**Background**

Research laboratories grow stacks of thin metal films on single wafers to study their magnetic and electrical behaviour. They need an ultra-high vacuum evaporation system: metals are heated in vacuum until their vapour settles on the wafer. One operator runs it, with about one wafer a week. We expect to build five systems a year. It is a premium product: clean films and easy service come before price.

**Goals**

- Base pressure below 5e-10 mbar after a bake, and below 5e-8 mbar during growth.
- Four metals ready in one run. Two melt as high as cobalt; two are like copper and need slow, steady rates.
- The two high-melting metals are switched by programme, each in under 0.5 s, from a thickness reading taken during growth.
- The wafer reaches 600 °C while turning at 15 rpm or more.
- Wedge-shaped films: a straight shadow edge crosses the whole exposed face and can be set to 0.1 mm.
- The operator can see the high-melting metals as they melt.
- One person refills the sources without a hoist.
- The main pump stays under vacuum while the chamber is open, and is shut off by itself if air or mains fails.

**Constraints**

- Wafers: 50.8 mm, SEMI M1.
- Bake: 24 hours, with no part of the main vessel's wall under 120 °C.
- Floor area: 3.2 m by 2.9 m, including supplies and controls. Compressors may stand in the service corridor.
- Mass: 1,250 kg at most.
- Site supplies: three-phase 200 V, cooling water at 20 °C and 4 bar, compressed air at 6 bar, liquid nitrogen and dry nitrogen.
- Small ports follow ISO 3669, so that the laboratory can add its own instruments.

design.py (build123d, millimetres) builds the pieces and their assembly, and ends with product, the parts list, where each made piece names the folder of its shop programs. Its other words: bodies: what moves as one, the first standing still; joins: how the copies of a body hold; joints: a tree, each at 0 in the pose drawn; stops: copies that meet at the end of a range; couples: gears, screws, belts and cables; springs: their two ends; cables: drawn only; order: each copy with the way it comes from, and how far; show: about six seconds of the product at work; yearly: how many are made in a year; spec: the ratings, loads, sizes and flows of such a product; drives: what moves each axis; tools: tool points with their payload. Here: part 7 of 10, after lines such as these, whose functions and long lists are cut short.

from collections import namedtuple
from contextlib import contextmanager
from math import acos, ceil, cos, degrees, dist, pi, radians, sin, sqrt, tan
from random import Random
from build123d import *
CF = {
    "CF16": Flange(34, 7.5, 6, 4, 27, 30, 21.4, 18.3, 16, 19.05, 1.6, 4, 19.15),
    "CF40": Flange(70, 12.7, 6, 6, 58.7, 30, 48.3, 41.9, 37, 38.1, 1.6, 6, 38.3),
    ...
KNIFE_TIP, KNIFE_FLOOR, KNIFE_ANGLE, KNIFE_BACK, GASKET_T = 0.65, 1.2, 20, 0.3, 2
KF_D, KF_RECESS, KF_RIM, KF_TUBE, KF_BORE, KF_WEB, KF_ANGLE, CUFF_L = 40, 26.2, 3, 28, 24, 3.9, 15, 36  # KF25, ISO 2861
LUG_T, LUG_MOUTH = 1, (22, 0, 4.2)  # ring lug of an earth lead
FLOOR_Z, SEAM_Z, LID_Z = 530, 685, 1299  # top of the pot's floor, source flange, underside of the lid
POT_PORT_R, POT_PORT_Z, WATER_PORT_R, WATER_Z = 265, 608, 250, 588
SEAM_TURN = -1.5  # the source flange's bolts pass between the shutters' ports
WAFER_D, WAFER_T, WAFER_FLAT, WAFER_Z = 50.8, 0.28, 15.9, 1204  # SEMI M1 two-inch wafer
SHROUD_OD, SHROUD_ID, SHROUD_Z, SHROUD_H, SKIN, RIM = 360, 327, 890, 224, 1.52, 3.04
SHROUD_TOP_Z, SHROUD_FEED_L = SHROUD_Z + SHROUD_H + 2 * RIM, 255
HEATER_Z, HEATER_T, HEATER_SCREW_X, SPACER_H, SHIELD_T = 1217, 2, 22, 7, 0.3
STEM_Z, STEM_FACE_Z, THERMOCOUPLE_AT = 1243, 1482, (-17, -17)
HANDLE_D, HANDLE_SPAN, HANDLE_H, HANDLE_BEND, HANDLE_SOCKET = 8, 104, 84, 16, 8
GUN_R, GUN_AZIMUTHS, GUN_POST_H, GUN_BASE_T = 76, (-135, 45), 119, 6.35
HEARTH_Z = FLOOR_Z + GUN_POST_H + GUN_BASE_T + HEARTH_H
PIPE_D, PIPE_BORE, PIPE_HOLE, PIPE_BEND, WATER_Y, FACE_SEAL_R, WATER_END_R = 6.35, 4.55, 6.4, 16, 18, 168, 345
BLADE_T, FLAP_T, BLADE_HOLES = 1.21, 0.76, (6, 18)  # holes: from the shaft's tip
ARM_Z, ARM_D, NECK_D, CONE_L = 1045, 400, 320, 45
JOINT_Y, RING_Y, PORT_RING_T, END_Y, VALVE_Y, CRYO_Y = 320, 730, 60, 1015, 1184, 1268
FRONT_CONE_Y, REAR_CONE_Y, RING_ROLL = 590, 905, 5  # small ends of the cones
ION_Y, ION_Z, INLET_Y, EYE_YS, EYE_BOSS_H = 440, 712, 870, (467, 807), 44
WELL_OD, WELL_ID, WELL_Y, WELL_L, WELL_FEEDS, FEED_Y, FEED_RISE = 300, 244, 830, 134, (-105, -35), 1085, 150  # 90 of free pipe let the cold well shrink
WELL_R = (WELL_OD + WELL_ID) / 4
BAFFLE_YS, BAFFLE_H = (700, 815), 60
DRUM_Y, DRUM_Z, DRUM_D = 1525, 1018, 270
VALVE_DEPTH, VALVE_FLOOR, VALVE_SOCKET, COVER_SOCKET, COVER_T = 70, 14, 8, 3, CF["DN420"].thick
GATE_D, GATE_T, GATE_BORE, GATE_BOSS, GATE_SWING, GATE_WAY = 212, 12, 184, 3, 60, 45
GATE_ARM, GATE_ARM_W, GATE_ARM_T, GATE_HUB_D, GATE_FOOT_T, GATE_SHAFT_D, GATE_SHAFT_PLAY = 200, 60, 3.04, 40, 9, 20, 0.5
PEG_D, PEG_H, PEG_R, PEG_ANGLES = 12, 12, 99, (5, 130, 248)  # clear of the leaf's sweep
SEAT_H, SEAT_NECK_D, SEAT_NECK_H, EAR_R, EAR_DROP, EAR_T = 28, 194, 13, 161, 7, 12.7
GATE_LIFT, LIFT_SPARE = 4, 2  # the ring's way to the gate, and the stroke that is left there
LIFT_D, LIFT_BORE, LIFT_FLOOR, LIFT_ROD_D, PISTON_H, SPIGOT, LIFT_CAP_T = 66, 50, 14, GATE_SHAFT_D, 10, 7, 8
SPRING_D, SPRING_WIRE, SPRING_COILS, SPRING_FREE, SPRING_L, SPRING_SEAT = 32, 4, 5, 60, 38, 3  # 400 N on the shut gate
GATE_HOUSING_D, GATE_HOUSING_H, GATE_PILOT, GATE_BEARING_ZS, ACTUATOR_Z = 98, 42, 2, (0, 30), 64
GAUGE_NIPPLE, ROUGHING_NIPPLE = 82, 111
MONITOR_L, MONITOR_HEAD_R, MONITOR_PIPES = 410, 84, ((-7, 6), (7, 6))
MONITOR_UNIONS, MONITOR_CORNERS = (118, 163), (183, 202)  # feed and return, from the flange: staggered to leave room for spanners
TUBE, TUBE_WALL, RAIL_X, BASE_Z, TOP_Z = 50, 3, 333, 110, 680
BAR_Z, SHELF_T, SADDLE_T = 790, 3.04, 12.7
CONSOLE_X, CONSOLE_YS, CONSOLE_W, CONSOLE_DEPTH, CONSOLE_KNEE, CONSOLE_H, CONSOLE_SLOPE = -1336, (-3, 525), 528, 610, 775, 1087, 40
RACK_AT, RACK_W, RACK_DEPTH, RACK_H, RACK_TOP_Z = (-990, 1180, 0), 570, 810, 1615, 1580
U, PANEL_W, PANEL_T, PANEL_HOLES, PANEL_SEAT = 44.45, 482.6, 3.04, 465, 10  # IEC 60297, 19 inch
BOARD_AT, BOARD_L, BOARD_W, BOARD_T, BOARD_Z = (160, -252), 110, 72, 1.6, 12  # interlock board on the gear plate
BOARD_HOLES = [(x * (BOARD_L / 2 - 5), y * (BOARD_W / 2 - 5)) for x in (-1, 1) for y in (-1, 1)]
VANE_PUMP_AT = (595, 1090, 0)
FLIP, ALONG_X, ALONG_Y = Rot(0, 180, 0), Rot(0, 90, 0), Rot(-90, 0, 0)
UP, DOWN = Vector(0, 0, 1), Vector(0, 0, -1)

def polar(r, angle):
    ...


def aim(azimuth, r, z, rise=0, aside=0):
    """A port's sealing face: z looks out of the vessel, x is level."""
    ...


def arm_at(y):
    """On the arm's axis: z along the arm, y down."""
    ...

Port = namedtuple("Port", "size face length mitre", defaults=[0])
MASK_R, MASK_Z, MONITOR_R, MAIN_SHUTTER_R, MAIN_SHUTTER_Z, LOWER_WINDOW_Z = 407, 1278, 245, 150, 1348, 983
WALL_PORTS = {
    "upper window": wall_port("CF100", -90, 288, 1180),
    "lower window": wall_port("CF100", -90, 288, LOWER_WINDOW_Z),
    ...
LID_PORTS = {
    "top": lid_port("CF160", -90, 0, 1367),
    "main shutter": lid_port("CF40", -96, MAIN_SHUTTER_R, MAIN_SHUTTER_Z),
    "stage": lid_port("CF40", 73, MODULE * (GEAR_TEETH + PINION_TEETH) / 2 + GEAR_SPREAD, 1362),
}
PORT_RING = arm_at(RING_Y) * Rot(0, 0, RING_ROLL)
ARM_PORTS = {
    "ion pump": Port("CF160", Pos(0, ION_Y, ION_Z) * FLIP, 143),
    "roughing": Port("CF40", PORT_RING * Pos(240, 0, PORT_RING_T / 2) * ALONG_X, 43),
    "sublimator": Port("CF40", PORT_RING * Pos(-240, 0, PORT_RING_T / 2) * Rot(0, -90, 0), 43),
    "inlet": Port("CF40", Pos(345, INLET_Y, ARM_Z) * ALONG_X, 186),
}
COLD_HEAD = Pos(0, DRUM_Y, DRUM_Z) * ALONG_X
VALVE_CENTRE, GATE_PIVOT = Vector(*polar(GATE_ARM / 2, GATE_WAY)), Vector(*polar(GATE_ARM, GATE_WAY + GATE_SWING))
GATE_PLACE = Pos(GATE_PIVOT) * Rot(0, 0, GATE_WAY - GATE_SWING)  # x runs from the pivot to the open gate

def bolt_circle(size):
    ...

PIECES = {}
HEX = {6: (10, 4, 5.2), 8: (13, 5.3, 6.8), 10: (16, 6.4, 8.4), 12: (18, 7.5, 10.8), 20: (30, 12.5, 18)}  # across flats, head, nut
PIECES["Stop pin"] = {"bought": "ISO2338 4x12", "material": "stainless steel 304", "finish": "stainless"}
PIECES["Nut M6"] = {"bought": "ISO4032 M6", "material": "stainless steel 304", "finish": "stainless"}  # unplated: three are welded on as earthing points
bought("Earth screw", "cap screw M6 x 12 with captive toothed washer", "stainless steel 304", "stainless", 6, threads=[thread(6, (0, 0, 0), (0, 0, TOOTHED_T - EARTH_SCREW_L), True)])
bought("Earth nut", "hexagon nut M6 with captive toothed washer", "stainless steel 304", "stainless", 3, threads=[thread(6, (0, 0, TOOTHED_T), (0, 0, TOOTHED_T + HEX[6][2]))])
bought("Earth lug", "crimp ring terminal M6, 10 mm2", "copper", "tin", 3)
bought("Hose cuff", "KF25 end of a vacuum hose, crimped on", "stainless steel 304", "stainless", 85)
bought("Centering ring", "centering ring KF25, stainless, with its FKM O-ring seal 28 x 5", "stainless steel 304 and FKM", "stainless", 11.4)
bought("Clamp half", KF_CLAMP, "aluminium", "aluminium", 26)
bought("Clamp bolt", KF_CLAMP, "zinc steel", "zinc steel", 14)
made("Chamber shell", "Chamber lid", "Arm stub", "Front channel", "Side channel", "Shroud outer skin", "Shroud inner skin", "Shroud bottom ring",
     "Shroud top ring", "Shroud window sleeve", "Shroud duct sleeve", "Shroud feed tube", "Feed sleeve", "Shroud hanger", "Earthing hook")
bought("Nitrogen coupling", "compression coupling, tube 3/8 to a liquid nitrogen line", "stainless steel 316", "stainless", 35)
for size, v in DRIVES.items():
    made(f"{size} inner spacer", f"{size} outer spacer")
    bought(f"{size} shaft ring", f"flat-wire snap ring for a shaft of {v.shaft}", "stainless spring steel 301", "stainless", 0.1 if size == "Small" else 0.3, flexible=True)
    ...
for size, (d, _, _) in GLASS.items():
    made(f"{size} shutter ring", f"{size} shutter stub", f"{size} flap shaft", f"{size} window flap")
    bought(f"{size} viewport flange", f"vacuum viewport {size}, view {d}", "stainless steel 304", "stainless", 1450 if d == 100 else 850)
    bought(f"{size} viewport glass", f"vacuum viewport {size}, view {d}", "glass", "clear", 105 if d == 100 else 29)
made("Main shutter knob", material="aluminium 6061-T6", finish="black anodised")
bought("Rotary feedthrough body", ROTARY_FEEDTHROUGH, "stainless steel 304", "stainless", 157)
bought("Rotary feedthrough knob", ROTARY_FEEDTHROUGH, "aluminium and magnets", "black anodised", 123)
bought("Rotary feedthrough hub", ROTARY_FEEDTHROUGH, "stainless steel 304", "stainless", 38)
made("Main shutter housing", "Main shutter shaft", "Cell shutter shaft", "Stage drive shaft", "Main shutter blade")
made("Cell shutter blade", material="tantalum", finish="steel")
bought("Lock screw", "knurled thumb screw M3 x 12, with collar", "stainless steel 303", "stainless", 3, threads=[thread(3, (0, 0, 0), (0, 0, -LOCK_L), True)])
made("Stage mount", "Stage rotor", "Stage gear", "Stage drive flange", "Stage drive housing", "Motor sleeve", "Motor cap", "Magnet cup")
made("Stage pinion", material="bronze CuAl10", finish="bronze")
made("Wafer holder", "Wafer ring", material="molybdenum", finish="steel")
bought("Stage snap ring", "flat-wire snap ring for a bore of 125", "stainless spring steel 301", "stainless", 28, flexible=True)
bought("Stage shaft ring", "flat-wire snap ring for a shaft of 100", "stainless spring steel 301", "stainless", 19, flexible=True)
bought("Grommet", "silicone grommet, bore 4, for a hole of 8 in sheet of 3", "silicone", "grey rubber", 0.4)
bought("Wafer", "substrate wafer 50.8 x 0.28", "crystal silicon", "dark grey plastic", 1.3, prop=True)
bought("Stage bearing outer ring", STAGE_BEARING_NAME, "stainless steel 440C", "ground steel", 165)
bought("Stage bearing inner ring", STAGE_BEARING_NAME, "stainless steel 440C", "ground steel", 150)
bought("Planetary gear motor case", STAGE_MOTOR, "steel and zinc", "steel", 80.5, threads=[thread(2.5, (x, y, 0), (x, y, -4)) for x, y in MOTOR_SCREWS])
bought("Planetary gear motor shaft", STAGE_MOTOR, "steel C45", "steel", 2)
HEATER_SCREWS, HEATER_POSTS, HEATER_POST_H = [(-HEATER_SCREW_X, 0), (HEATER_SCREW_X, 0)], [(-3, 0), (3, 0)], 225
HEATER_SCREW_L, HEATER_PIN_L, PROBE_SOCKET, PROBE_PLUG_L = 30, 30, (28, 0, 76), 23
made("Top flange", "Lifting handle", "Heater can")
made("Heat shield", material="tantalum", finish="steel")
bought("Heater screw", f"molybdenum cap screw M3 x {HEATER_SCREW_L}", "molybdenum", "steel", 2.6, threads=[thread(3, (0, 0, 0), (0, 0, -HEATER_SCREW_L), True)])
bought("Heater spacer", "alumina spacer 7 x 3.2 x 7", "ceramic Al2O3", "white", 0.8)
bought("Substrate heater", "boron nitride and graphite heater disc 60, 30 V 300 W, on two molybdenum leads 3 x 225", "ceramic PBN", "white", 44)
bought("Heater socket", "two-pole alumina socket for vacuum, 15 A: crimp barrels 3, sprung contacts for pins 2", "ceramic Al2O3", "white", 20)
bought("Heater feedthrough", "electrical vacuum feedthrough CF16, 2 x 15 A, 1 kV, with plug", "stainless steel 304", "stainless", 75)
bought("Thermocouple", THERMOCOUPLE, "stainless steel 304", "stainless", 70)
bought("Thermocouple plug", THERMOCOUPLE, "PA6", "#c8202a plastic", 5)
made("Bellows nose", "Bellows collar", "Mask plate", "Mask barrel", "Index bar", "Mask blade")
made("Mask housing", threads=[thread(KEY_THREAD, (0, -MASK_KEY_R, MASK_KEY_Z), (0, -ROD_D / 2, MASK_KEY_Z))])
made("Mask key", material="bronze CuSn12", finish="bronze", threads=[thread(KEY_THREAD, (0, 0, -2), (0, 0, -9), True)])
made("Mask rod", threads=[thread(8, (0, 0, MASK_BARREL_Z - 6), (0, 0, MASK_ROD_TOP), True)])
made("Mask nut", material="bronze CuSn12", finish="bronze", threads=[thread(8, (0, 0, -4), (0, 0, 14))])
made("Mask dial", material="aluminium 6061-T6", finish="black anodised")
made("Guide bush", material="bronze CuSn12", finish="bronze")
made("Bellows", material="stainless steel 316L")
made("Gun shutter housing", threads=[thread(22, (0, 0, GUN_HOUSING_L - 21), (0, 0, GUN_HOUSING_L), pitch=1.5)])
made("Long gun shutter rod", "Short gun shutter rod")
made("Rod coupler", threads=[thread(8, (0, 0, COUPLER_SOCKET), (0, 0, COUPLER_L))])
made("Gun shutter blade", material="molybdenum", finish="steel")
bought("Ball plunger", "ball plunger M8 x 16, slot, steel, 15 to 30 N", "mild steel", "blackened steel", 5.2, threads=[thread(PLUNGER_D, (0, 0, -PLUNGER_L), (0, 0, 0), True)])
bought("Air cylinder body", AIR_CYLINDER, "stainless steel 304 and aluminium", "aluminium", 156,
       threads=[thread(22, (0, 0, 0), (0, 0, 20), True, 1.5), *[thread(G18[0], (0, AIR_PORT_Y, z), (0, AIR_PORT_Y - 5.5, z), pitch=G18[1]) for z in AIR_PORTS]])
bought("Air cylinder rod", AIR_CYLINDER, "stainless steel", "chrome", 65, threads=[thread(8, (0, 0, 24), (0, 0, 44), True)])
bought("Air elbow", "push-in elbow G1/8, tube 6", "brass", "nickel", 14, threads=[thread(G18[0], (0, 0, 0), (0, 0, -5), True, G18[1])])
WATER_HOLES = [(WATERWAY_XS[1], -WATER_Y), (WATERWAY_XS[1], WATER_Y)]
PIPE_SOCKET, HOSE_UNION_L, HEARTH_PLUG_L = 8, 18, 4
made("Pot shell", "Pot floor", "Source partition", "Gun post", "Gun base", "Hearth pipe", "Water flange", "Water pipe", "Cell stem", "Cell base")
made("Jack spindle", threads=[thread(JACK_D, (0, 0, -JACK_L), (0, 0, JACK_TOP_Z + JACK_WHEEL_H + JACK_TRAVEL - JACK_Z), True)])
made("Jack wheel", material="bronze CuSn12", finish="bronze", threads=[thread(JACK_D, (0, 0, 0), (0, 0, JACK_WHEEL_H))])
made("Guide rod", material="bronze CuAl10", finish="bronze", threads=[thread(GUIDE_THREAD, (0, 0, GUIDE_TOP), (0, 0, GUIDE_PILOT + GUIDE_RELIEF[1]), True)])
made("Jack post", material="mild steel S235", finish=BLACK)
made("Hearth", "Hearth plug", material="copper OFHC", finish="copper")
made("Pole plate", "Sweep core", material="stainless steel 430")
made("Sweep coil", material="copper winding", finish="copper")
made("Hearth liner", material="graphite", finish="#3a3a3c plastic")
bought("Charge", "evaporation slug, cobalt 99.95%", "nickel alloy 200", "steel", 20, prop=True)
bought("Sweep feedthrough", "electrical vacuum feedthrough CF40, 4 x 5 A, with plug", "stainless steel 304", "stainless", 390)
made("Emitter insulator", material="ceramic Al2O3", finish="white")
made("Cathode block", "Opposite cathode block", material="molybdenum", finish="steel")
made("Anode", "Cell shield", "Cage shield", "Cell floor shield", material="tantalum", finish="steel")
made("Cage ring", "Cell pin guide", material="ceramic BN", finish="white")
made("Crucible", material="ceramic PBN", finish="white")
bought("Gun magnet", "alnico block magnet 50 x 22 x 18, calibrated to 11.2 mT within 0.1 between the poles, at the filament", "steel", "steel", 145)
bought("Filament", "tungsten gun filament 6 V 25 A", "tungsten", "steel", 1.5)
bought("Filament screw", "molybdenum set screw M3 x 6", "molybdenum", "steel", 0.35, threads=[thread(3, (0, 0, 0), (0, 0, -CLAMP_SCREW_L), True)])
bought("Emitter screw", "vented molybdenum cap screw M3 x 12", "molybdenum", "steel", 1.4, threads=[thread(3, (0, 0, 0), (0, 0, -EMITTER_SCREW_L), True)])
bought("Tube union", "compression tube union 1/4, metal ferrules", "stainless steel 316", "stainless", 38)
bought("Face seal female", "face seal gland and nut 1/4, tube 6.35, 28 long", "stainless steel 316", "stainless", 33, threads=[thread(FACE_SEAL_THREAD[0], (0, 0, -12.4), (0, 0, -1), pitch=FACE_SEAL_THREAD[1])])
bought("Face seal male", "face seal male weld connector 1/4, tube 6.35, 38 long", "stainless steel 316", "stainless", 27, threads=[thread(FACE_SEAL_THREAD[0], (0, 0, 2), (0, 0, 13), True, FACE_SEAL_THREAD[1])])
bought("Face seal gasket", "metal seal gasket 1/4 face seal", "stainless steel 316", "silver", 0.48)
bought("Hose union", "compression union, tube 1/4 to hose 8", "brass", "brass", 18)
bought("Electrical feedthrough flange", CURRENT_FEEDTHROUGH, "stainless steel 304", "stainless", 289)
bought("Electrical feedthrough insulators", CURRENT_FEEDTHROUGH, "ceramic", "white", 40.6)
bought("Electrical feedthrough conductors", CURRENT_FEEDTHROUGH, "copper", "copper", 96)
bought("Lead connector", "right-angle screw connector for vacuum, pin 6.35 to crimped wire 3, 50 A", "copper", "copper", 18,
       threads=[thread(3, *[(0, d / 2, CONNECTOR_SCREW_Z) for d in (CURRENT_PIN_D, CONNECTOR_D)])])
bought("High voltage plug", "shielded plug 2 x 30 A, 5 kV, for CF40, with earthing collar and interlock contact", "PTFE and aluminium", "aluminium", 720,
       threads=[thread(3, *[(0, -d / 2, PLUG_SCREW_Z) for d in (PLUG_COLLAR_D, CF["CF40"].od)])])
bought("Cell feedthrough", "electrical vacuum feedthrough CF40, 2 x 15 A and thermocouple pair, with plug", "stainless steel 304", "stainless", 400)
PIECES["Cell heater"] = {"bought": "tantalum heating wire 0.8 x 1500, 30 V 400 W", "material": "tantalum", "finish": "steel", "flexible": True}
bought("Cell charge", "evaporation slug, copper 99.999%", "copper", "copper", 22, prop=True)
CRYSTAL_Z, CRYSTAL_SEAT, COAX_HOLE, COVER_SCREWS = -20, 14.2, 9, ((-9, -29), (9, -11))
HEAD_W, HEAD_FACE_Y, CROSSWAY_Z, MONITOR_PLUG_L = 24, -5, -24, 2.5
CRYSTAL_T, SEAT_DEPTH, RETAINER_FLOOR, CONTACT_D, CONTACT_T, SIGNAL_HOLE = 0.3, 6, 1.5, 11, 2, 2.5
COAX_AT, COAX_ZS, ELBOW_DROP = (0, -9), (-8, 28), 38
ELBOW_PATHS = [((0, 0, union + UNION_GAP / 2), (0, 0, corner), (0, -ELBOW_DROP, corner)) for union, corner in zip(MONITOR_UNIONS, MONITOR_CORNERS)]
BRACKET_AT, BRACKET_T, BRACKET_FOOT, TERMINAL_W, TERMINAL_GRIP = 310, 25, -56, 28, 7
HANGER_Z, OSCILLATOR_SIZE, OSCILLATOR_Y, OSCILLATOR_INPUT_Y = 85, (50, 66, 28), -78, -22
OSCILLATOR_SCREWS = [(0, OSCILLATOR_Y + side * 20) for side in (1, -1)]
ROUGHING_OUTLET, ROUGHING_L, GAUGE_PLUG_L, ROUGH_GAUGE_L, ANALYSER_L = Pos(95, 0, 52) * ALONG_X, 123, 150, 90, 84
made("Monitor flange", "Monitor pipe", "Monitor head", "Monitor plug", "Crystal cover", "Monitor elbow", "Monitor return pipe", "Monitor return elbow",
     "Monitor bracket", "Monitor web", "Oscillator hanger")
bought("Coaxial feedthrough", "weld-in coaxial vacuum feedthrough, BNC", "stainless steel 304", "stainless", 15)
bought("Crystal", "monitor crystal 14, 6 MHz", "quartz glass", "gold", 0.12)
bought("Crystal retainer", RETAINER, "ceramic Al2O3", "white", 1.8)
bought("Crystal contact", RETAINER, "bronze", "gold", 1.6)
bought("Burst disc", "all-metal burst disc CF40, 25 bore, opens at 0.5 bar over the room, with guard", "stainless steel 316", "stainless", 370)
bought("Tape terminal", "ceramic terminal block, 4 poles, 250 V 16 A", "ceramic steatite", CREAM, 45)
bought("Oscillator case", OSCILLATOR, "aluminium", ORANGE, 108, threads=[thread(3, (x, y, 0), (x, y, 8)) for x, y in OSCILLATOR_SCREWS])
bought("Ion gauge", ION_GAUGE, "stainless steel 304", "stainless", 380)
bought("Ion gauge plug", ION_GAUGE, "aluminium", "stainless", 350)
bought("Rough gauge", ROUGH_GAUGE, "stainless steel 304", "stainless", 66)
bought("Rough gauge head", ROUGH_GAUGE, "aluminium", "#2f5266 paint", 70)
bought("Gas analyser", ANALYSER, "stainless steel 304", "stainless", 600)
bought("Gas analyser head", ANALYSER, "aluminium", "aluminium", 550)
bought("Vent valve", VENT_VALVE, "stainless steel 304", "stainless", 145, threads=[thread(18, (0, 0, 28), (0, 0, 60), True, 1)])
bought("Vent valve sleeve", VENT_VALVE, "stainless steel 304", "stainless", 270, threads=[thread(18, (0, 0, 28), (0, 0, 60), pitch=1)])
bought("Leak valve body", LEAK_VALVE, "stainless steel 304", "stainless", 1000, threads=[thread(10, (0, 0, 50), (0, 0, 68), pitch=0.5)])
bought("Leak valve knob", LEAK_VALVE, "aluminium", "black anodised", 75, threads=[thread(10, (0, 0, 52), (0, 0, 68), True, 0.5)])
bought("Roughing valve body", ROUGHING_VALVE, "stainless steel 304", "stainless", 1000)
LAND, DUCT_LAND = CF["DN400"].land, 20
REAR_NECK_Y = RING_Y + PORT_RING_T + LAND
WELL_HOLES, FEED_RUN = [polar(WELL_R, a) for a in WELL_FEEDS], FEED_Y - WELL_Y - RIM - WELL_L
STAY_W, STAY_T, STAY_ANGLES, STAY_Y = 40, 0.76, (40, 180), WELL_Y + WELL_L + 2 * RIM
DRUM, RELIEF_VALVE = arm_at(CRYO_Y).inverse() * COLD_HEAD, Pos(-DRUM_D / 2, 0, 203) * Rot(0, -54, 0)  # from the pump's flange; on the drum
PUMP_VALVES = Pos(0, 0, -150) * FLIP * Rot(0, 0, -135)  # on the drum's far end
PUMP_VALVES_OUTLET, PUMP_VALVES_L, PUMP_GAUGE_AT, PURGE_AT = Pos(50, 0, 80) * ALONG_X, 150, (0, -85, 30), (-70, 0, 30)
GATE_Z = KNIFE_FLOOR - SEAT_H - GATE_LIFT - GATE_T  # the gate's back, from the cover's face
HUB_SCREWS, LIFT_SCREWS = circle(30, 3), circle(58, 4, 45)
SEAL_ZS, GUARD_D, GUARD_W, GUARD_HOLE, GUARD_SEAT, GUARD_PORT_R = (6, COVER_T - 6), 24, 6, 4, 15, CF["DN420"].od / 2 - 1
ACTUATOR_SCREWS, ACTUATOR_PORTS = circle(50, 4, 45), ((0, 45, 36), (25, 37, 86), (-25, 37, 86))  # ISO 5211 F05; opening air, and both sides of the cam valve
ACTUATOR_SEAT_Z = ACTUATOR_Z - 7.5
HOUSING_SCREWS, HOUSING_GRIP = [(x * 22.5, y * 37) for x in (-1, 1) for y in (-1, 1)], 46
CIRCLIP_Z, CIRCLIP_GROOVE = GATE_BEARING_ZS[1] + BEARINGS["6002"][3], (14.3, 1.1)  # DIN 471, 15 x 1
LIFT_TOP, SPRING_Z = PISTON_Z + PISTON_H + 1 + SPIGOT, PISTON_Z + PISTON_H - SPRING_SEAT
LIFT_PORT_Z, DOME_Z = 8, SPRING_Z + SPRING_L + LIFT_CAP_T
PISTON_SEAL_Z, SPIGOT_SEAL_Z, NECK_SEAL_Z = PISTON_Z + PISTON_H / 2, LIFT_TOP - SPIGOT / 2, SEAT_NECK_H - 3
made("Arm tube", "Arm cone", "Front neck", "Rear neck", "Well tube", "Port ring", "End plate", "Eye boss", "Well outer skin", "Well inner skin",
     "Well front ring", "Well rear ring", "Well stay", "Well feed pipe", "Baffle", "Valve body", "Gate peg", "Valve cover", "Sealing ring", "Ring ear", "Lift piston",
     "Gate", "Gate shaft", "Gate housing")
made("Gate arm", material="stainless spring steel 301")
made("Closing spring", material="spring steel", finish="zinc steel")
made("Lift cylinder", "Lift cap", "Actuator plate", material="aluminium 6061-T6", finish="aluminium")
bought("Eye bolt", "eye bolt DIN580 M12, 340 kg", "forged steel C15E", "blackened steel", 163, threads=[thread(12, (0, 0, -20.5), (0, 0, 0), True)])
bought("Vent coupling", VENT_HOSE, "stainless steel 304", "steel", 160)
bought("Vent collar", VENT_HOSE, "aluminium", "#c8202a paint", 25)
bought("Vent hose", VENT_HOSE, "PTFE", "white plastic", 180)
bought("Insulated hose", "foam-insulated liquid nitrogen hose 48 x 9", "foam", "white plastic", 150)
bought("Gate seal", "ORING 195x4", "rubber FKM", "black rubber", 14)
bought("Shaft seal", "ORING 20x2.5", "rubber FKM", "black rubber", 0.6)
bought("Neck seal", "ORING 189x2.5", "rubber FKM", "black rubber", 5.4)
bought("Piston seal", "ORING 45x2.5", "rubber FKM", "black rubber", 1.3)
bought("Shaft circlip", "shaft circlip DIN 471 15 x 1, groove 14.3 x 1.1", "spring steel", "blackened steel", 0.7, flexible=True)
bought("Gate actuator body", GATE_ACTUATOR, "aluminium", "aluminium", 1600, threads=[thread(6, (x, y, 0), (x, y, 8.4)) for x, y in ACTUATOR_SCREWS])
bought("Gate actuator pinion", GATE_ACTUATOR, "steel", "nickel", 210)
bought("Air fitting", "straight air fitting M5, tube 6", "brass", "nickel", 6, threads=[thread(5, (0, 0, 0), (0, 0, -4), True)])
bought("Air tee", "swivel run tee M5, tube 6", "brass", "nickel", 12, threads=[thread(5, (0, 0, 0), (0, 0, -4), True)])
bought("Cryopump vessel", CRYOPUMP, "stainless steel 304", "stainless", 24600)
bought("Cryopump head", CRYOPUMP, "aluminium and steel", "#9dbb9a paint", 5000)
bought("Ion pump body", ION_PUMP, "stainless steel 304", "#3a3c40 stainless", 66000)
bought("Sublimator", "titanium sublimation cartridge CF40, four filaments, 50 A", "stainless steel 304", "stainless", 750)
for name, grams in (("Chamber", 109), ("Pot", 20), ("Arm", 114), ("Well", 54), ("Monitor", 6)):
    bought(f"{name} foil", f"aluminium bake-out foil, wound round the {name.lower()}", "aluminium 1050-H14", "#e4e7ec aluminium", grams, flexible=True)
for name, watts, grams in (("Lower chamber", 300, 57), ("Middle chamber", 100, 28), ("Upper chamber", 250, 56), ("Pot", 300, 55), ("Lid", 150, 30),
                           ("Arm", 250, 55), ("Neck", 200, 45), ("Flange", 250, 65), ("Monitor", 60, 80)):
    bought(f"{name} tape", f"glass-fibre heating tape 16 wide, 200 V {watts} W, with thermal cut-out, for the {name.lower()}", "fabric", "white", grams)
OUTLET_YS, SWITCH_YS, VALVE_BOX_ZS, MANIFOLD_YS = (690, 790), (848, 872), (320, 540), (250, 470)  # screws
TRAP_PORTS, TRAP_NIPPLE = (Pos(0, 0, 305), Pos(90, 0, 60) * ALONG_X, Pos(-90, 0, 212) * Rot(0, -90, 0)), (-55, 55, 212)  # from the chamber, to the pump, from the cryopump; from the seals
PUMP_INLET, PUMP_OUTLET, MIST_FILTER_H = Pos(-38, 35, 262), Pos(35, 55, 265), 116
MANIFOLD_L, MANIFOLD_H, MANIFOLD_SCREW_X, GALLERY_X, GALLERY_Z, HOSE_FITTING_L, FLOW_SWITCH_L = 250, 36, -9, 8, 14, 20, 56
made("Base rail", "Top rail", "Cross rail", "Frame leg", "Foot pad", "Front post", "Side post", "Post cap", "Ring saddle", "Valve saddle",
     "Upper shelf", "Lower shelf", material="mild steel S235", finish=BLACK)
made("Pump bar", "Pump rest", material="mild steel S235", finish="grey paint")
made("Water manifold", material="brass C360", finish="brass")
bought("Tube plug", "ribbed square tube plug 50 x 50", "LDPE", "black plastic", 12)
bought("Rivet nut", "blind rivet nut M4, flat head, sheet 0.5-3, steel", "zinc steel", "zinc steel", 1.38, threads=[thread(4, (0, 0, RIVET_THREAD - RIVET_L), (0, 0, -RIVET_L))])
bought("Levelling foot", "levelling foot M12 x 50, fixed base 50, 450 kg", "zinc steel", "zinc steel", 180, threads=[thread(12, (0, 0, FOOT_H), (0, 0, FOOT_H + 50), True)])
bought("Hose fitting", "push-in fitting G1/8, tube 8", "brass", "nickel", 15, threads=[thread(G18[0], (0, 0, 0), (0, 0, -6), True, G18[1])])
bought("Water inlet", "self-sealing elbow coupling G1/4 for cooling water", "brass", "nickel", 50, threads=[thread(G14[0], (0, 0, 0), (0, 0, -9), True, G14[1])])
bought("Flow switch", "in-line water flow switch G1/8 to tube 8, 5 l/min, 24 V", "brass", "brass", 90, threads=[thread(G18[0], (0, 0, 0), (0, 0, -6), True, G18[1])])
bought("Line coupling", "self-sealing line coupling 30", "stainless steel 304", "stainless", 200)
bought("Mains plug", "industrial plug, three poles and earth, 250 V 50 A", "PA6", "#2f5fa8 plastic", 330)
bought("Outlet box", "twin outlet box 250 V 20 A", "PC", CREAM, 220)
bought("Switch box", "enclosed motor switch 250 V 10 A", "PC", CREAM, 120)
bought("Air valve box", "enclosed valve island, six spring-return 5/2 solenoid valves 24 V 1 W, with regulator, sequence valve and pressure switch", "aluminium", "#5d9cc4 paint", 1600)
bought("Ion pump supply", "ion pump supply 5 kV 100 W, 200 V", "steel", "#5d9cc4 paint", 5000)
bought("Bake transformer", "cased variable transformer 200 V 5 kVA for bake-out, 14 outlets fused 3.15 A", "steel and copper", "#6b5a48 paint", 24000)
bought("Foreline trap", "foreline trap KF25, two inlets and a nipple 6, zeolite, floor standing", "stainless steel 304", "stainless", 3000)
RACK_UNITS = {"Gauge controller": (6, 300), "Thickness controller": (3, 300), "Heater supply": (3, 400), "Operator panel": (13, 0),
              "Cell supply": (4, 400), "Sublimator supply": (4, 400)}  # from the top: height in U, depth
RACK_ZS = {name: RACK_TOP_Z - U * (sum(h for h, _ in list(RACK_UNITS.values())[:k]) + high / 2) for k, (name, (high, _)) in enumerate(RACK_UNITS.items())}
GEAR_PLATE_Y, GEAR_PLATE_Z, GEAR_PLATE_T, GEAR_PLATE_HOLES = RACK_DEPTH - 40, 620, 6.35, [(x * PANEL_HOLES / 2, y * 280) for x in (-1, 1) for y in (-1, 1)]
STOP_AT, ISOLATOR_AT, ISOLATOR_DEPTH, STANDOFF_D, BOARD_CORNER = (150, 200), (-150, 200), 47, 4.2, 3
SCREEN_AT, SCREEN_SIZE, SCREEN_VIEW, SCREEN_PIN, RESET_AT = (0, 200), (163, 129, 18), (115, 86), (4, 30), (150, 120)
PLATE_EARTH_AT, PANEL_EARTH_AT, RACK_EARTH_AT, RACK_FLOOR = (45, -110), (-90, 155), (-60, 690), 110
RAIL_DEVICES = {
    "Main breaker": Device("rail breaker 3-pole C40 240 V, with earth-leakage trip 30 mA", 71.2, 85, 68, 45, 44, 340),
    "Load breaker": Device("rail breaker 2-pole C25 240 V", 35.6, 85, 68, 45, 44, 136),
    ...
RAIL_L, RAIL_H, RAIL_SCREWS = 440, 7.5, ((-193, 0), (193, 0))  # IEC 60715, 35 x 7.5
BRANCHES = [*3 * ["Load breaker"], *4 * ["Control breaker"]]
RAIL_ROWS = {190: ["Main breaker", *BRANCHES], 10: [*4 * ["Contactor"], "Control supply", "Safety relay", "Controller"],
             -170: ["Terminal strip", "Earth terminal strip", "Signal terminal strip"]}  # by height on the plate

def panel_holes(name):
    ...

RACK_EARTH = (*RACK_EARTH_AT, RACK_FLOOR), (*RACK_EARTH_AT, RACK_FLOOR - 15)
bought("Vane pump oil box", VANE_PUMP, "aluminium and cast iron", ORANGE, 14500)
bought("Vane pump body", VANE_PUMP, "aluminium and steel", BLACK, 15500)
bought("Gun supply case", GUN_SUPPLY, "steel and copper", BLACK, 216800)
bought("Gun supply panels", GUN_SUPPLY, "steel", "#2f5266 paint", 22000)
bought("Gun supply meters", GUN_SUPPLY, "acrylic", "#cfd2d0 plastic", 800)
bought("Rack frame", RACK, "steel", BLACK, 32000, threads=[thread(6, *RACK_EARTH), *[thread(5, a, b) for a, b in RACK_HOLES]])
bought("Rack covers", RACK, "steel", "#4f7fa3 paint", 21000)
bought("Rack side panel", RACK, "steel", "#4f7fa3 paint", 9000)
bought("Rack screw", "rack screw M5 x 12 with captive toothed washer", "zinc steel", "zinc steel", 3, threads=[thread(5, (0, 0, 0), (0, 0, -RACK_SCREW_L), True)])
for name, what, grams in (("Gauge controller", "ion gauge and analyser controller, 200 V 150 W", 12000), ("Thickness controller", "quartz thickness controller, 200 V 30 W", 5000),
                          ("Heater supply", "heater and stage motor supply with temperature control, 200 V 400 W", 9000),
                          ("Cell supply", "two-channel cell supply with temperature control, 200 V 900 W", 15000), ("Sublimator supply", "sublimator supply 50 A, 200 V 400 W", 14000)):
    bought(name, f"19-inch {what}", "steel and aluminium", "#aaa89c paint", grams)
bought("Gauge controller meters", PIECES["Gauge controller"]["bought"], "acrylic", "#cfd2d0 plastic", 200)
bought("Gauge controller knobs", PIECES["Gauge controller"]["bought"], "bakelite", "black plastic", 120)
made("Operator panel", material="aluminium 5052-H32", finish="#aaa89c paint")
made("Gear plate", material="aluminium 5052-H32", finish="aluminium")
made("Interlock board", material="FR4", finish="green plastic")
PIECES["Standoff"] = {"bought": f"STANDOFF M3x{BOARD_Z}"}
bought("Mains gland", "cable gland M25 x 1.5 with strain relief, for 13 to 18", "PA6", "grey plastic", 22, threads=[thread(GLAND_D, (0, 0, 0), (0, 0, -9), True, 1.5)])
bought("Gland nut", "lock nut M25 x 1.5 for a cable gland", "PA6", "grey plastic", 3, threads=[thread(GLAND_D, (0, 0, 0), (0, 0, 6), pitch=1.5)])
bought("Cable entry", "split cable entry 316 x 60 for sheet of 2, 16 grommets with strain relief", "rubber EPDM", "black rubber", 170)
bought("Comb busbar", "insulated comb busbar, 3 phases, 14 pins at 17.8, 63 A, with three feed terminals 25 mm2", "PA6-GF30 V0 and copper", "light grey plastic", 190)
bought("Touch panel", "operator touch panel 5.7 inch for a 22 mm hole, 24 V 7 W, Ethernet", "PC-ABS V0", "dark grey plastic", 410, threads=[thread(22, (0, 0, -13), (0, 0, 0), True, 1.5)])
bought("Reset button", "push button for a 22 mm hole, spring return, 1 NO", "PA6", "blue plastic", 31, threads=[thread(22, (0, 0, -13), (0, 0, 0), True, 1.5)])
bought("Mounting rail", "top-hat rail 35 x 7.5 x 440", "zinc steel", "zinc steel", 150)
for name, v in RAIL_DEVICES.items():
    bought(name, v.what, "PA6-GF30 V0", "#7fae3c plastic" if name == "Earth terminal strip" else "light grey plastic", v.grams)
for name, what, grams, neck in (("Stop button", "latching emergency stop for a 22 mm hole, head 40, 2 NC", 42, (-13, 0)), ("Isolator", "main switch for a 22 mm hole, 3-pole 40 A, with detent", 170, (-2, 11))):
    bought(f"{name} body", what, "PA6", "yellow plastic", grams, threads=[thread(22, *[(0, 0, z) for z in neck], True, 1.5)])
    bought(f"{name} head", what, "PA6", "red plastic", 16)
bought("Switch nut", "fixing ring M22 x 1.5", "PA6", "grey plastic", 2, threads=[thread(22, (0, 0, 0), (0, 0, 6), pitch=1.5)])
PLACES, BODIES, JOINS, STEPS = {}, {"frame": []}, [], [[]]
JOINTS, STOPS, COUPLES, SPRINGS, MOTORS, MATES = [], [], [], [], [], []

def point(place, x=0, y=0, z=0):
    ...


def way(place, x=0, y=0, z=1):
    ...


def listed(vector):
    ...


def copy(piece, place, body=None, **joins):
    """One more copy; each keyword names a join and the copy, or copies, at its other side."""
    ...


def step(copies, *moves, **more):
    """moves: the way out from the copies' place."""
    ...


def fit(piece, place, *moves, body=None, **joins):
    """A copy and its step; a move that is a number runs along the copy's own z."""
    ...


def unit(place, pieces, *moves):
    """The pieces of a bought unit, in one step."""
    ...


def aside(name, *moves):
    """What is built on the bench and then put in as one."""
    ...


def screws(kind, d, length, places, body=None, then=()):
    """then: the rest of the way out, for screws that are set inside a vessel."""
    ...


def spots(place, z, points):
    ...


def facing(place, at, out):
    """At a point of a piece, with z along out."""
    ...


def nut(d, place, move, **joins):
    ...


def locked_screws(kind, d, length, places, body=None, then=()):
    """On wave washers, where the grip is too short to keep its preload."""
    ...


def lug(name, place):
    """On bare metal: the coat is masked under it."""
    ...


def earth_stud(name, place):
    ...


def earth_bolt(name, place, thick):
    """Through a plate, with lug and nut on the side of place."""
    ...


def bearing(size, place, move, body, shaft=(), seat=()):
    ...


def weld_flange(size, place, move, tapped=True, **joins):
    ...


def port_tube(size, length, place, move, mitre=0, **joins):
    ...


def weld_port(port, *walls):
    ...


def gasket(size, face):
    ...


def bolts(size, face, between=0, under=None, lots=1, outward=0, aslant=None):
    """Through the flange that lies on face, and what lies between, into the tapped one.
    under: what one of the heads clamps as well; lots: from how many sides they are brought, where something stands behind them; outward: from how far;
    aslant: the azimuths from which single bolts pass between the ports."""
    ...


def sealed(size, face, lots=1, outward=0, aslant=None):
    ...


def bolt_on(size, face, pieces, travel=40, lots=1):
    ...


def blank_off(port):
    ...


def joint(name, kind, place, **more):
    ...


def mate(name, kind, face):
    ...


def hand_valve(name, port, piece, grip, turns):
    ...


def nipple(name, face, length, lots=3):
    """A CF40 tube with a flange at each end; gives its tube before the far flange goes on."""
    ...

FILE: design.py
def fit_monitor():
    port = WALL_PORTS["monitor"].face
    with nipple("monitor", port, MONITOR_L) as tube:
        bracket = fit("Monitor bracket", port * Pos(0, 0, BRACKET_AT), 120, weld=tube)
        fit("Monitor web", port * Plane((-RIM / 2, -CF["CF40"].tube / 2, BRACKET_AT + BRACKET_T), (0, 0, 1), (1, 0, 0)).location, DOWN * 40, weld=[tube, bracket])
    terminal = facing(port, (0, BRACKET_FOOT, BRACKET_AT + BRACKET_T / 2), (0, -1, 0))
    fit("Tape terminal", terminal, 20)
    screws("Cap screw", 4, 14, [terminal * Pos(0, 0, TERMINAL_GRIP)])
    gasket("CF40", MONITOR)
    with aside("monitor", way(port) * 620):
        plate = fit("Monitor flange", MONITOR)
        fit("Coaxial feedthrough", MONITOR * Pos(*COAX_AT), 30, weld=plate)
        pipes = step([copy(piece, place, weld=plate) for piece, place in zip(("Monitor pipe", "Monitor return pipe"), spots(MONITOR_HEAD, -PIPE_SOCKET, MONITOR_PIPES))], way(port) * -170)
        head = fit("Monitor head", MONITOR_HEAD, -20, weld=pipes)
        fit("Monitor plug", MONITOR_HEAD * Pos(HEAD_W / 2 - MONITOR_PLUG_L, MONITOR_PIPES[0][1], CROSSWAY_Z) * ALONG_X, 10, weld=head)
        under = MONITOR_HEAD * Pos(0, HEAD_FACE_Y, 0) * Rot(90, 0, 0)
        unit(under * Pos(0, CRYSTAL_Z, -SEAT_DEPTH), ["Crystal retainer", "Crystal contact"], way(under) * 10)
        fit("Crystal", under * Pos(0, CRYSTAL_Z, -CRYSTAL_T), 10)
        cover = fit("Crystal cover", under, 10)
        screws("Vented screw", 2, 5, spots(under, FLAP_T, COVER_SCREWS))
    lug("monitor", MONITOR * Pos(*bolt_circle("CF40")[4], CF["CF40"].thick) * Rot(0, 0, -90))
    bolts("CF40", MONITOR, under={4: LUG_T})
    hanger = MONITOR * Pos(0, 0, HANGER_Z)
    fit("Oscillator hanger", hanger, 80, solder=pipes)
    fit("Grommet", hanger * Pos(*COAX_AT), 80)
    fit("Oscillator case", hanger * Pos(0, 0, RIM), DOWN * 100)
    screws("Cap screw", 3, 8, [place * FLIP for place in spots(hanger, 0, OSCILLATOR_SCREWS)])
    for piece, at, z, pipe, outlet in zip(("Monitor elbow", "Monitor return elbow"), MONITOR_PIPES, MONITOR_UNIONS, pipes, MONITOR_ENDS):
        elbow = fit(piece, MONITOR * Pos(*at), 30, crimp=fit("Tube union", MONITOR * Pos(*at, z) * Rot(0, 0, 30), 30, crimp=pipe))
        fit("Hose union", outlet * Rot(0, 0, 30), 20, crimp=elbow)
    mate(cover, "crystal seat", under * Pos(0, CRYSTAL_Z, 0) * FLIP)
    return tube


def fit_instruments():
    with nipple("gauge", WALL_PORTS["gauge"].face, GAUGE_NIPPLE):
        pass
    for face, sensor, plug in ((GAUGE, "Ion gauge", "Ion gauge plug"), (WALL_PORTS["analyser"].face, "Gas analyser", "Gas analyser head")):
        bolt_on("CF40", face, [sensor], 80)
        fit(plug, face, 30)
    bolt_on("CF16", WALL_PORTS["rough gauge"].face, ["Rough gauge"])
    fit("Rough gauge head", WALL_PORTS["rough gauge"].face, 30)
    hand_valve("vent valve", WALL_PORTS["vent"], "Vent valve", "Vent valve sleeve", 3)
    step([copy("Nitrogen coupling", place * Pos(0, 0, SHROUD_FEED_L), crimp=f"Shroud feed tube-{k + 1}") for k, place in enumerate(PLACES["Shroud feed tube"])], UP * 30)
    for where in ("front", "left", "long"):
        blank_off(WALL_PORTS[f"{where} spare"])
    bolt_on("CF40", WALL_PORTS["burst disc"].face, ["Burst disc"])


def fit_lift(k, place):
    """One of the two cylinders that move the sealing ring."""
    for z, move in zip(SEAL_ZS, (-20, 20)):
        fit("Shaft seal", place * Pos(0, 0, z - COVER_T), move)
    cylinder = fit("Lift cylinder", place, 80)
    fit("Shaft seal", place * Pos(0, 0, LIFT_FLOOR / 2), 80)
    with aside(f"lift piston {k}", way(place) * 100):
        piston = fit("Lift piston", place, body="gate lift")
        fit("Piston seal", place * Pos(0, 0, PISTON_SEAL_Z), 20, body="gate lift")
    spring = fit("Closing spring", place * Pos(0, 0, SPRING_Z), 60)
    SPRINGS.append({"copy": spring, "from": ["gate lift", listed(point(place, z=SPRING_Z))], "to": ["frame", listed(point(place, z=SPRING_Z + SPRING_L))]})
    with aside(f"lift cap {k}", way(place) * 60):
        fit("Lift cap", place)
        fit("Piston seal", place * Pos(0, 0, SPIGOT_SEAL_Z), -20)
    screws("Cap screw", 4, 55, spots(place, LIFT_TOP + LIFT_CAP_T, LIFT_SCREWS))
    for port in (place * Pos(LIFT_D / 2 - 1, 0, LIFT_PORT_Z) * ALONG_X * Rot(0, 0, 180), place * Pos(0, 0, DOME_Z) * Rot(0, 0, -30)):
        fit("Air tee" if k == 1 else "Air fitting", port, 5, way(place) * 15)
    return cylinder, piston


def fit_gate_shaft(pivot):
    """Housing, bearings, shaft and actuator; gives the actuator's two parts."""
    shaft_place = pivot * Pos(0, 0, COVER_T)
    for z, move in zip(SEAL_ZS, (-20, 20)):
        fit("Shaft seal", pivot * Pos(0, 0, z), move)
    with aside("gate housing", way(pivot) * 80):
        housing = fit("Gate housing", GATE_DRIVE)
        rings = [bearing("6002", GATE_DRIVE * Pos(0, 0, z), move, "gate", seat=housing)[0] for z, move in zip(GATE_BEARING_ZS, (-20, 20))]
    fit("Gate shaft", shaft_place, -100, body="gate", press=rings)
    fit("Shaft circlip", shaft_place * Pos(0, 0, CIRCLIP_Z), 40, body="gate")
    with aside("gate actuator", way(pivot) * 40):
        fit("Actuator plate", GATE_DRIVE)
        actuator = step([copy("Gate actuator body", GATE_DRIVE * Pos(0, 0, ACTUATOR_Z)), copy("Gate actuator pinion", shaft_place * Pos(0, 0, ACTUATOR_Z), "gate")], way(pivot) * 30)
        screws("Cap screw", 6, 14, [place * FLIP for place in spots(GATE_DRIVE, ACTUATOR_SEAT_Z, ACTUATOR_SCREWS)])
    for at in HOUSING_SCREWS:
        screws("Cap screw", 4, 55, spots(GATE_DRIVE, HOUSING_GRIP, [at]), then=[way(pivot) * 20, way(GATE_DRIVE, *at, 0)])
    return actuator


def fit_gate_valve():
    face, pivot, seat = arm_at(VALVE_Y) * Pos(VALVE_CENTRE), arm_at(VALVE_Y) * GATE_PLACE, arm_at(VALVE_Y + KNIFE_FLOOR)
    with sealed("DN420", face, 4), aside("valve cover", (0, 70, 0)):
        cover = fit("Valve cover", face)
        _, outlet = weld_port(Port("CF200", arm_at(CRYO_Y), CRYO_Y - CF["CF200"].land - VALVE_Y - COVER_T + COVER_SOCKET), cover)
        lifts = [fit_lift(k + 1, place) for k, place in enumerate(LIFTS)]
        actuator = fit_gate_shaft(pivot)
        for piece, port in zip(("Air tee", "Air tee", "Air elbow"), GUARD_PORTS):
            fit(piece, port * Rot(0, 0, 180 * (piece == "Air elbow")), 15)
        with aside("sealing ring", (0, -30, 0)):
            ring = fit("Sealing ring", seat, body="gate lift")
            ears = [seat * Rot(0, 0, GATE_WAY + 90 * side) * Pos(0, 0, -EAR_DROP - EAR_T) for side in (1, -1)]
            step([copy("Ring ear", place, "gate lift", weld=ring) for place in ears], (0, 40, 0))
            fit("Neck seal", seat * Pos(0, 0, NECK_SEAL_Z), 20, body="gate lift")
        screws("Vented screw", 6, 20, [place * Pos(EAR_R, 0, 0) * FLIP for place in ears], "gate lift")
        arm_place, gate_place = pivot * Pos(0, 0, GATE_Z - GATE_BOSS - GATE_ARM_T), pivot * Pos(GATE_ARM, 0, GATE_Z)
        on_shaft, on_gate = [[place * FLIP for place in spots(arm_place * Pos(x, 0, 0), 0, HUB_SCREWS)] for x in (0, GATE_ARM)]
        with aside("gate", (0, -30, 0)):
            gate = fit("Gate", gate_place, body="gate")
            fit("Gate seal", gate_place * Pos(0, 0, GATE_T - 1), 10, body="gate")
            fit("Gate arm", arm_place, -20, body="gate")
            locked_screws("Vented screw", 5, 12, on_gate, "gate")
        locked_screws("Vented screw", 5, 12, on_shaft, "gate")
    joint("gate", "hinge", GATE_DRIVE, range=[-GATE_SWING, 0])  # both stops are inside the actuator
    joint("gate lift", "slide", seat * FLIP, range=[0, GATE_LIFT], after={"gate": -GATE_SWING})  # ring and gate go 1.2 further, onto the pegs, as the leaf yields
    STOPS.extend({"joint": "gate lift", "at": end, "between": [ring, other]} for end, other in ((0, cover), (GATE_LIFT, gate)))
    MOTORS.append({"joint": "gate lift", "by": lifts[0], "rated": 750, "peak": 900, "speed": 20, "brake": False})  # both cylinders, lifting against their springs
    MOTORS.append({"joint": "gate", "by": actuator, "rated": 9, "peak": 12, "speed": 60, "brake": False})  # its springs, or the air against them
    mate(outlet, "CF200 flange", arm_at(CRYO_Y))


def fit_arm():
    """The arm is slung without end plate and valve, so that its weight hangs between the two eyes; those follow on their own lifting holes."""
    with aside("arm", (0, 8, 0), UP * 800):
        tube = fit("Arm tube", arm_at(JOINT_Y + LAND))
        weld_flange("DN400", arm_at(JOINT_Y), -40, weld=tube)
        neck = fit("Front neck", arm_at(FRONT_CONE_Y), 30, weld=fit("Arm cone", arm_at(FRONT_CONE_Y) * FLIP, -30, weld=tube))
        fit("Baffle", arm_at(BAFFLE_YS[0]), 30, weld=neck)
        weld_flange("DN320", PORT_RING * FLIP, -40, False, weld=neck)
        weld_port(ARM_PORTS["ion pump"], tube)
        eyes = [Pos(0, y, ARM_Z + d / 2) for y, d in zip(EYE_YS, (ARM_D, CF["DN320"].od))]
        fit("Eye boss", eyes[0], 60, weld=tube)
        gasket("DN320", PORT_RING)
        with aside("port ring", (0, 30, 0)):
            ring = fit("Port ring", PORT_RING)
            for name in ("roughing", "sublimator"):
                weld_port(ARM_PORTS[name], ring)
            bolt_on("CF40", ARM_PORTS["sublimator"].face, ["Sublimator"], 310)
            with nipple("roughing", ARM_PORTS["roughing"].face, ROUGHING_NIPPLE, 6):
                pass
            bolt_on("CF40", ROUGHING, ["Roughing valve body"], lots=6)
        rear = PORT_RING * Pos(0, 0, PORT_RING_T)
        gasket("DN320", rear)
        with aside("well", (0, 30, 0)):
            neck = fit("Rear neck", arm_at(REAR_NECK_Y))
            fit("Baffle", arm_at(BAFFLE_YS[1]), -30, weld=neck)
            fit("Eye boss", eyes[1], 60, weld=weld_flange("DN320", rear, -40, weld=neck))
            cone = fit("Arm cone", arm_at(REAR_CONE_Y), 30, weld=neck)
            weld_port(ARM_PORTS["inlet"], neck)
            hand_valve("leak valve", ARM_PORTS["inlet"], "Leak valve body", "Leak valve knob", 8)
            well = fit("Well tube", arm_at(REAR_CONE_Y + CONE_L), 30, weld=cone)
            weld_flange("DN400", arm_at(END_Y) * FLIP, -40, False, weld=well)
        bolts("DN320", rear * FLIP, PORT_RING_T, lots=4)
        step([copy("Eye bolt", place * Pos(0, 0, EYE_BOSS_H) * Rot(0, 0, turn)) for place, turn in zip(eyes, (105, 30))], UP * 30)
        gasket("DN400", arm_at(JOINT_Y) * FLIP)
    bolts("DN400", arm_at(JOINT_Y) * FLIP, lots=4)
    gasket("DN400", arm_at(END_Y))
    with aside("end plate", (0, 220, 0)):
        ring = fit("Well front ring", arm_at(WELL_Y))
        skins = [fit(f"Well {which} skin", arm_at(WELL_Y + RIM), 190, weld=ring) for which in ("inner", "outer")]
        ring = fit("Well rear ring", arm_at(WELL_Y + RIM + WELL_L), 20, weld=skins)
        anchor = point(arm_at(STAY_Y), *(sum(pair) / 2 for pair in zip(*WELL_HOLES)))
        roots = [point(arm_at(STAY_Y), *polar(WELL_R, angle)) for angle in STAY_ANGLES]
        stays = step([copy("Well stay", Plane(root, (0, 1, 0), anchor - root).location, weld=ring) for root in roots], (0, 20, 0))
        with aside("feed pipes", (0, 30, 0)):
            plate = fit("End plate", arm_at(END_Y), weld=stays)
            sleeves = step([copy("Feed sleeve", place, weld=plate) for place in spots(arm_at(END_Y), KNIFE_FLOOR, WELL_HOLES)], (0, 50, 0))
            pipes = step([copy("Well feed pipe", place, weld=[cap, ring]) for place, cap in zip(spots(arm_at(WELL_Y), RIM + WELL_L, WELL_HOLES), sleeves)], (0, 110, 0))
        duct = port_tube("CF200", VALVE_Y - VALVE_DEPTH + VALVE_SOCKET - END_Y - DUCT_LAND, arm_at(END_Y + DUCT_LAND), 80, weld=plate)
        body = fit("Valve body", arm_at(VALVE_Y) * Pos(VALVE_CENTRE) * FLIP, -30, weld=duct)
        pegs = spots(arm_at(VALVE_Y), VALVE_FLOOR - VALVE_DEPTH, [polar(PEG_R, angle) for angle in PEG_ANGLES])
        step([copy("Gate peg", place, weld=body) for place in pegs], (0, VALVE_DEPTH, 0))
    bolts("DN400", arm_at(END_Y) * FLIP, lots=4)
    fit_gate_valve()
    return tube, well, plate, pipes


def fit_pumps(feed_pipes):
    face = ARM_PORTS["ion pump"].face
    with sealed("CF160", face, 4):
        fit("Ion pump body", face, DOWN * 30, (-700, 0, 0))
    studs = [Pos(x, DRUM_Y, 0) for x in (-RAIL_X, RAIL_X)]
    screws("Stud", 12, 240, [place * Pos(0, 0, BAR_Z + TUBE + 15) for place in studs])
    for place in studs:
        for z, move in ((TOP_Z, 190), (TOP_Z - TUBE - HEX[12][2], -30), (BAR_Z - HEX[12][2], 90)):
            nut(12, place * Pos(0, 0, z), move)
    with aside("pump bar", UP * 80):
        fit("Pump rest", Pos(100, DRUM_Y, BAR_Z + TUBE), 20, weld=fit("Pump bar", Pos(-RAIL_X - TUBE / 2, DRUM_Y, BAR_Z + TUBE / 2) * ALONG_X))
    for place in studs:
        nut(12, place * Pos(0, 0, BAR_Z + TUBE), 30)
    with sealed("CF200", arm_at(CRYO_Y), 24, 42):
        step([copy("Cryopump vessel", arm_at(CRYO_Y)), copy("Cryopump head", COLD_HEAD)], (0, 400, 0))
    vent, fill = [Pos(x, FEED_Y, ARM_Z - y + FEED_RISE) for x, y in WELL_HOLES]
    step([copy("Vent coupling", vent, crimp=feed_pipes[0]), copy("Vent collar", vent), copy("Vent hose", vent)], UP * 60)
    fit("Insulated hose", fill, 110, press=feed_pipes[1])  # pushed over the pipe by hand


def fit_top():
    with aside("wafer holder", UP * 200):
        holder = fit("Wafer holder", Pos(0, 0, WAFER_Z - 1), body="stage", rests="Stage rotor-1")
        wafer = fit("Wafer", Pos(0, 0, WAFER_Z), 20, body="stage", rests=holder)
        fit("Wafer ring", Pos(0, 0, WAFER_Z + WAFER_T), 20, body="stage", rests=wafer)
    mate(holder, "wafer pocket 50.8", Pos(0, 0, WAFER_Z))
    face, heater = LID_PORTS["top"].face, Pos(0, 0, HEATER_Z)
    back = face * Pos(0, 0, CF["CF160"].thick)
    with sealed("CF160", face), aside("top flange", UP * 260):
        top = fit("Top flange", face)
        stem = port_tube("CF16", STEM_FACE_Z - CF["CF16"].land - STEM_Z, Pos(0, 0, STEM_Z), 160, weld=top)
        weld_flange("CF16", Pos(0, 0, STEM_FACE_Z) * FLIP, -20, weld=stem)
        fit("Heater can", heater, -20, weld=stem)
        step([copy("Lifting handle", back * Pos(x * HANDLE_SPAN / 2, 0, 0), weld=top) for x in (-1, 1)], UP * 30)
        step([copy("Thermocouple", PROBE, weld=top), copy("Thermocouple plug", PROBE * Pos(PROBE_SOCKET) * ALONG_X)], UP * 200)
        for k in (2, 1, 0):
            z = HEATER_T + k * (SPACER_H + SHIELD_T)
            step([copy("Heater spacer", place) for place in spots(heater, z, HEATER_SCREWS)], DOWN * 40)
            if k:
                fit("Heat shield", heater * Pos(0, 0, z - SHIELD_T), -40)
        with aside("heater", DOWN * 260):
            fit("Heater socket", heater * Pos(0, 0, HEATER_POST_H), 20, crimp=fit("Substrate heater", heater))
        step([copy("Heater screw", place * FLIP) for place in spots(heater, 0, HEATER_SCREWS)], DOWN * 40)
        bolt_on("CF16", Pos(0, 0, STEM_FACE_Z), ["Heater feedthrough"])


def fit_foreline():
    """Both ends of three hoses: the chamber's roughing valve to the trap, the trap to the vane pump, the cryopump's roughing valve to the trap."""
    for piece, port, turn in (("Roughing valve body", ROUGHING_OUTLET, 180), ("Foreline trap", TRAP_PORTS[0], 0), ("Foreline trap", TRAP_PORTS[1], 180), ("Vane pump body", PUMP_INLET, 180),
                              ("Cryopump vessel", DRUM * PUMP_VALVES * PUMP_VALVES_OUTLET, 180), ("Foreline trap", TRAP_PORTS[2], 0)):
        middle = PLACES[piece][0] * port * Pos(0, 0, KF_WEB / 2) * Rot(0, 0, turn)
        fit("Centering ring", middle, 15)
        cuff = fit("Hose cuff", middle * Pos(0, 0, KF_WEB / 2), 15)
        for place in (middle, middle * Rot(180, 0, 0)):
            fit("Clamp half", place, way(place, 0, 30, 0), clamp=[f"{piece}-1", cuff])
        fit("Clamp bolt", middle, way(middle, 15, 0, 0))


def wind(piece, place, on):
    """Tapes are wound on; foil is wound over them and crimped down along its edges."""
    step([copy(piece, place, **{"linked" if piece.endswith("tape") else "crimp": on})], in_place="wound")


def rack_place(name):
    return Pos(RACK_AT) * Pos(0, PANEL_SEAT, RACK_ZS[name]) * Rot(90, 0, 0)


def rack_screws(places, *then):
    step([copy("Rack screw", place) for place in places], way(places[0]) * 12.5, *then)

def fit_gear_plate():
    front = GEAR_PLATE * Pos(0, 0, GEAR_PLATE_T)
    with aside("gear plate", (0, -20, 0), (-600, 0, 0)):
        plate = fit("Gear plate", GEAR_PLATE)
        step([copy("Standoff", place, press=plate) for place in spots(BOARD, -BOARD_Z, BOARD_HOLES)], way(BOARD) * -20)
        fit("Interlock board", BOARD, 20)
        screws("Cap screw", 3, 8, spots(BOARD, BOARD_T, BOARD_HOLES))
        earth_bolt("gear plate", front * Pos(*PLATE_EARTH_AT) * Rot(0, 0, 180), GEAR_PLATE_T)
        for y, row in RAIL_ROWS.items():
            rail, x = fit("Mounting rail", front * Pos(0, y, 0), 20), 4 - RAIL_L / 2
            screws("Cap screw", 4, 14, spots(front * Pos(0, y, 0), 1, RAIL_SCREWS))
            for name in ("End clip", *row, "End clip"):
                fit(name, front * Pos(x, y, RAIL_H), (RAIL_L / 2 - x + 10, 0, 0), clamp=[rail] * (name == "End clip"))
                x += RAIL_DEVICES[name].wide * RAIL_DEVICES[name].ways
        v = RAIL_DEVICES[BRANCHES[0]]
        breakers = [f"{name}-{k + 1}" for name in dict.fromkeys(BRANCHES) for k in range(BRANCHES.count(name))]
        fit("Comb busbar", PLACES[BRANCHES[0]][0] * Pos(0, v.high / 2, v.shoulder / 2), UP * 30, clamp=breakers)
    rack_screws(spots(front, 0, GEAR_PLATE_HOLES), (0, -150, 0), (-600, 0, 0))


def fit_operator_panel():
    panel = rack_place("Operator panel")
    stop, isolator, screen, reset = spots(panel, PANEL_T, (STOP_AT, ISOLATOR_AT, SCREEN_AT, RESET_AT))
    with aside("operator panel", (0, -80, 0)):
        fit("Operator panel", panel)
        earth_bolt("operator panel", panel * Pos(*PANEL_EARTH_AT) * FLIP * Rot(0, 0, 90), PANEL_T)
        button = step([copy("Stop button body", stop), copy("Stop button head", stop, "stop button")], (0, -60, 0))
        fit("Reset button", reset, 60)
        fit("Touch panel", screen, 60)
        for place in (stop, reset, screen):
            fit("Switch nut", place * Pos(0, 0, -PANEL_T) * FLIP, 60)
        contacts = fit("Isolator body", isolator, -30)
        fit("Switch nut", isolator, 20)
        grip = fit("Isolator head", isolator, 30, body="isolator")
    joint("stop button", "slide", stop * FLIP, range=[0, 5], holds_by=button)
    joint("isolator", "hinge", isolator * FLIP, range=[0, 90], holds_by=[contacts, grip])


def set_up_supplies():
    rack = Pos(RACK_AT)
    unit(Pos(VANE_PUMP_AT), ["Vane pump body", "Vane pump oil box"], (400, 0, 0))
    fit_foreline()
    unit(Pos(CONSOLE_X, CONSOLE_YS[0], 0), [f"Gun supply {part}" for part in ("case", "panels", "meters")], (-700, 0, 0))
    with aside("control rack", (0, 900, 0)):
        fit("Rack frame", rack)
        earth_stud("rack", rack * Pos(RACK_EARTH[0]))
        fit_gear_plate()
        for name, (_, depth) in RACK_UNITS.items():
            if name == "Operator panel":
                fit_operator_panel()
            else:
                unit(rack_place(name), [name, *[piece for piece in PIECES if piece.startswith(f"{name} ")]], (0, -depth - 30, 0))
            rack_screws(spots(rack_place(name), PANEL_T, panel_holes(name)))
        fit("Rack covers", rack, (0, 850, 0))
        fit("Mains gland", GLAND, 20)
        fit("Gland nut", GLAND * Pos(0, 0, -2) * FLIP, 20)
        fit("Cable entry", RACK_ENTRY, 20)
        fit("Rack side panel", rack, (-50, 0, 0))


SEAM = Pos(0, 0, SEAM_Z) * Rot(0, 0, SEAM_TURN)
GUNS = [Rot(0, 0, azimuth) * Pos(GUN_R, 0, HEARTH_Z) for azimuth in GUN_AZIMUTHS]
WATER_ENDS = [[aim(azimuth, WATER_END_R, WATER_Z, aside=y) for _, y in WATER_HOLES] for azimuth in GUN_AZIMUTHS]
MANIFOLD = Pos(RAIL_X - MANIFOLD_SCREW_X, sum(MANIFOLD_YS) / 2, BASE_Z)
MONITOR, MONITOR_HEAD = (WALL_PORTS["monitor"].face * Pos(0, 0, z) for z in (MONITOR_L, MONITOR_HEAD_R - MONITOR_R))
MONITOR_ENDS = [MONITOR * Pos(*at) * Pos(path[-1]) * Rot(90, 0, 0) for at, path in zip(MONITOR_PIPES, ELBOW_PATHS)]
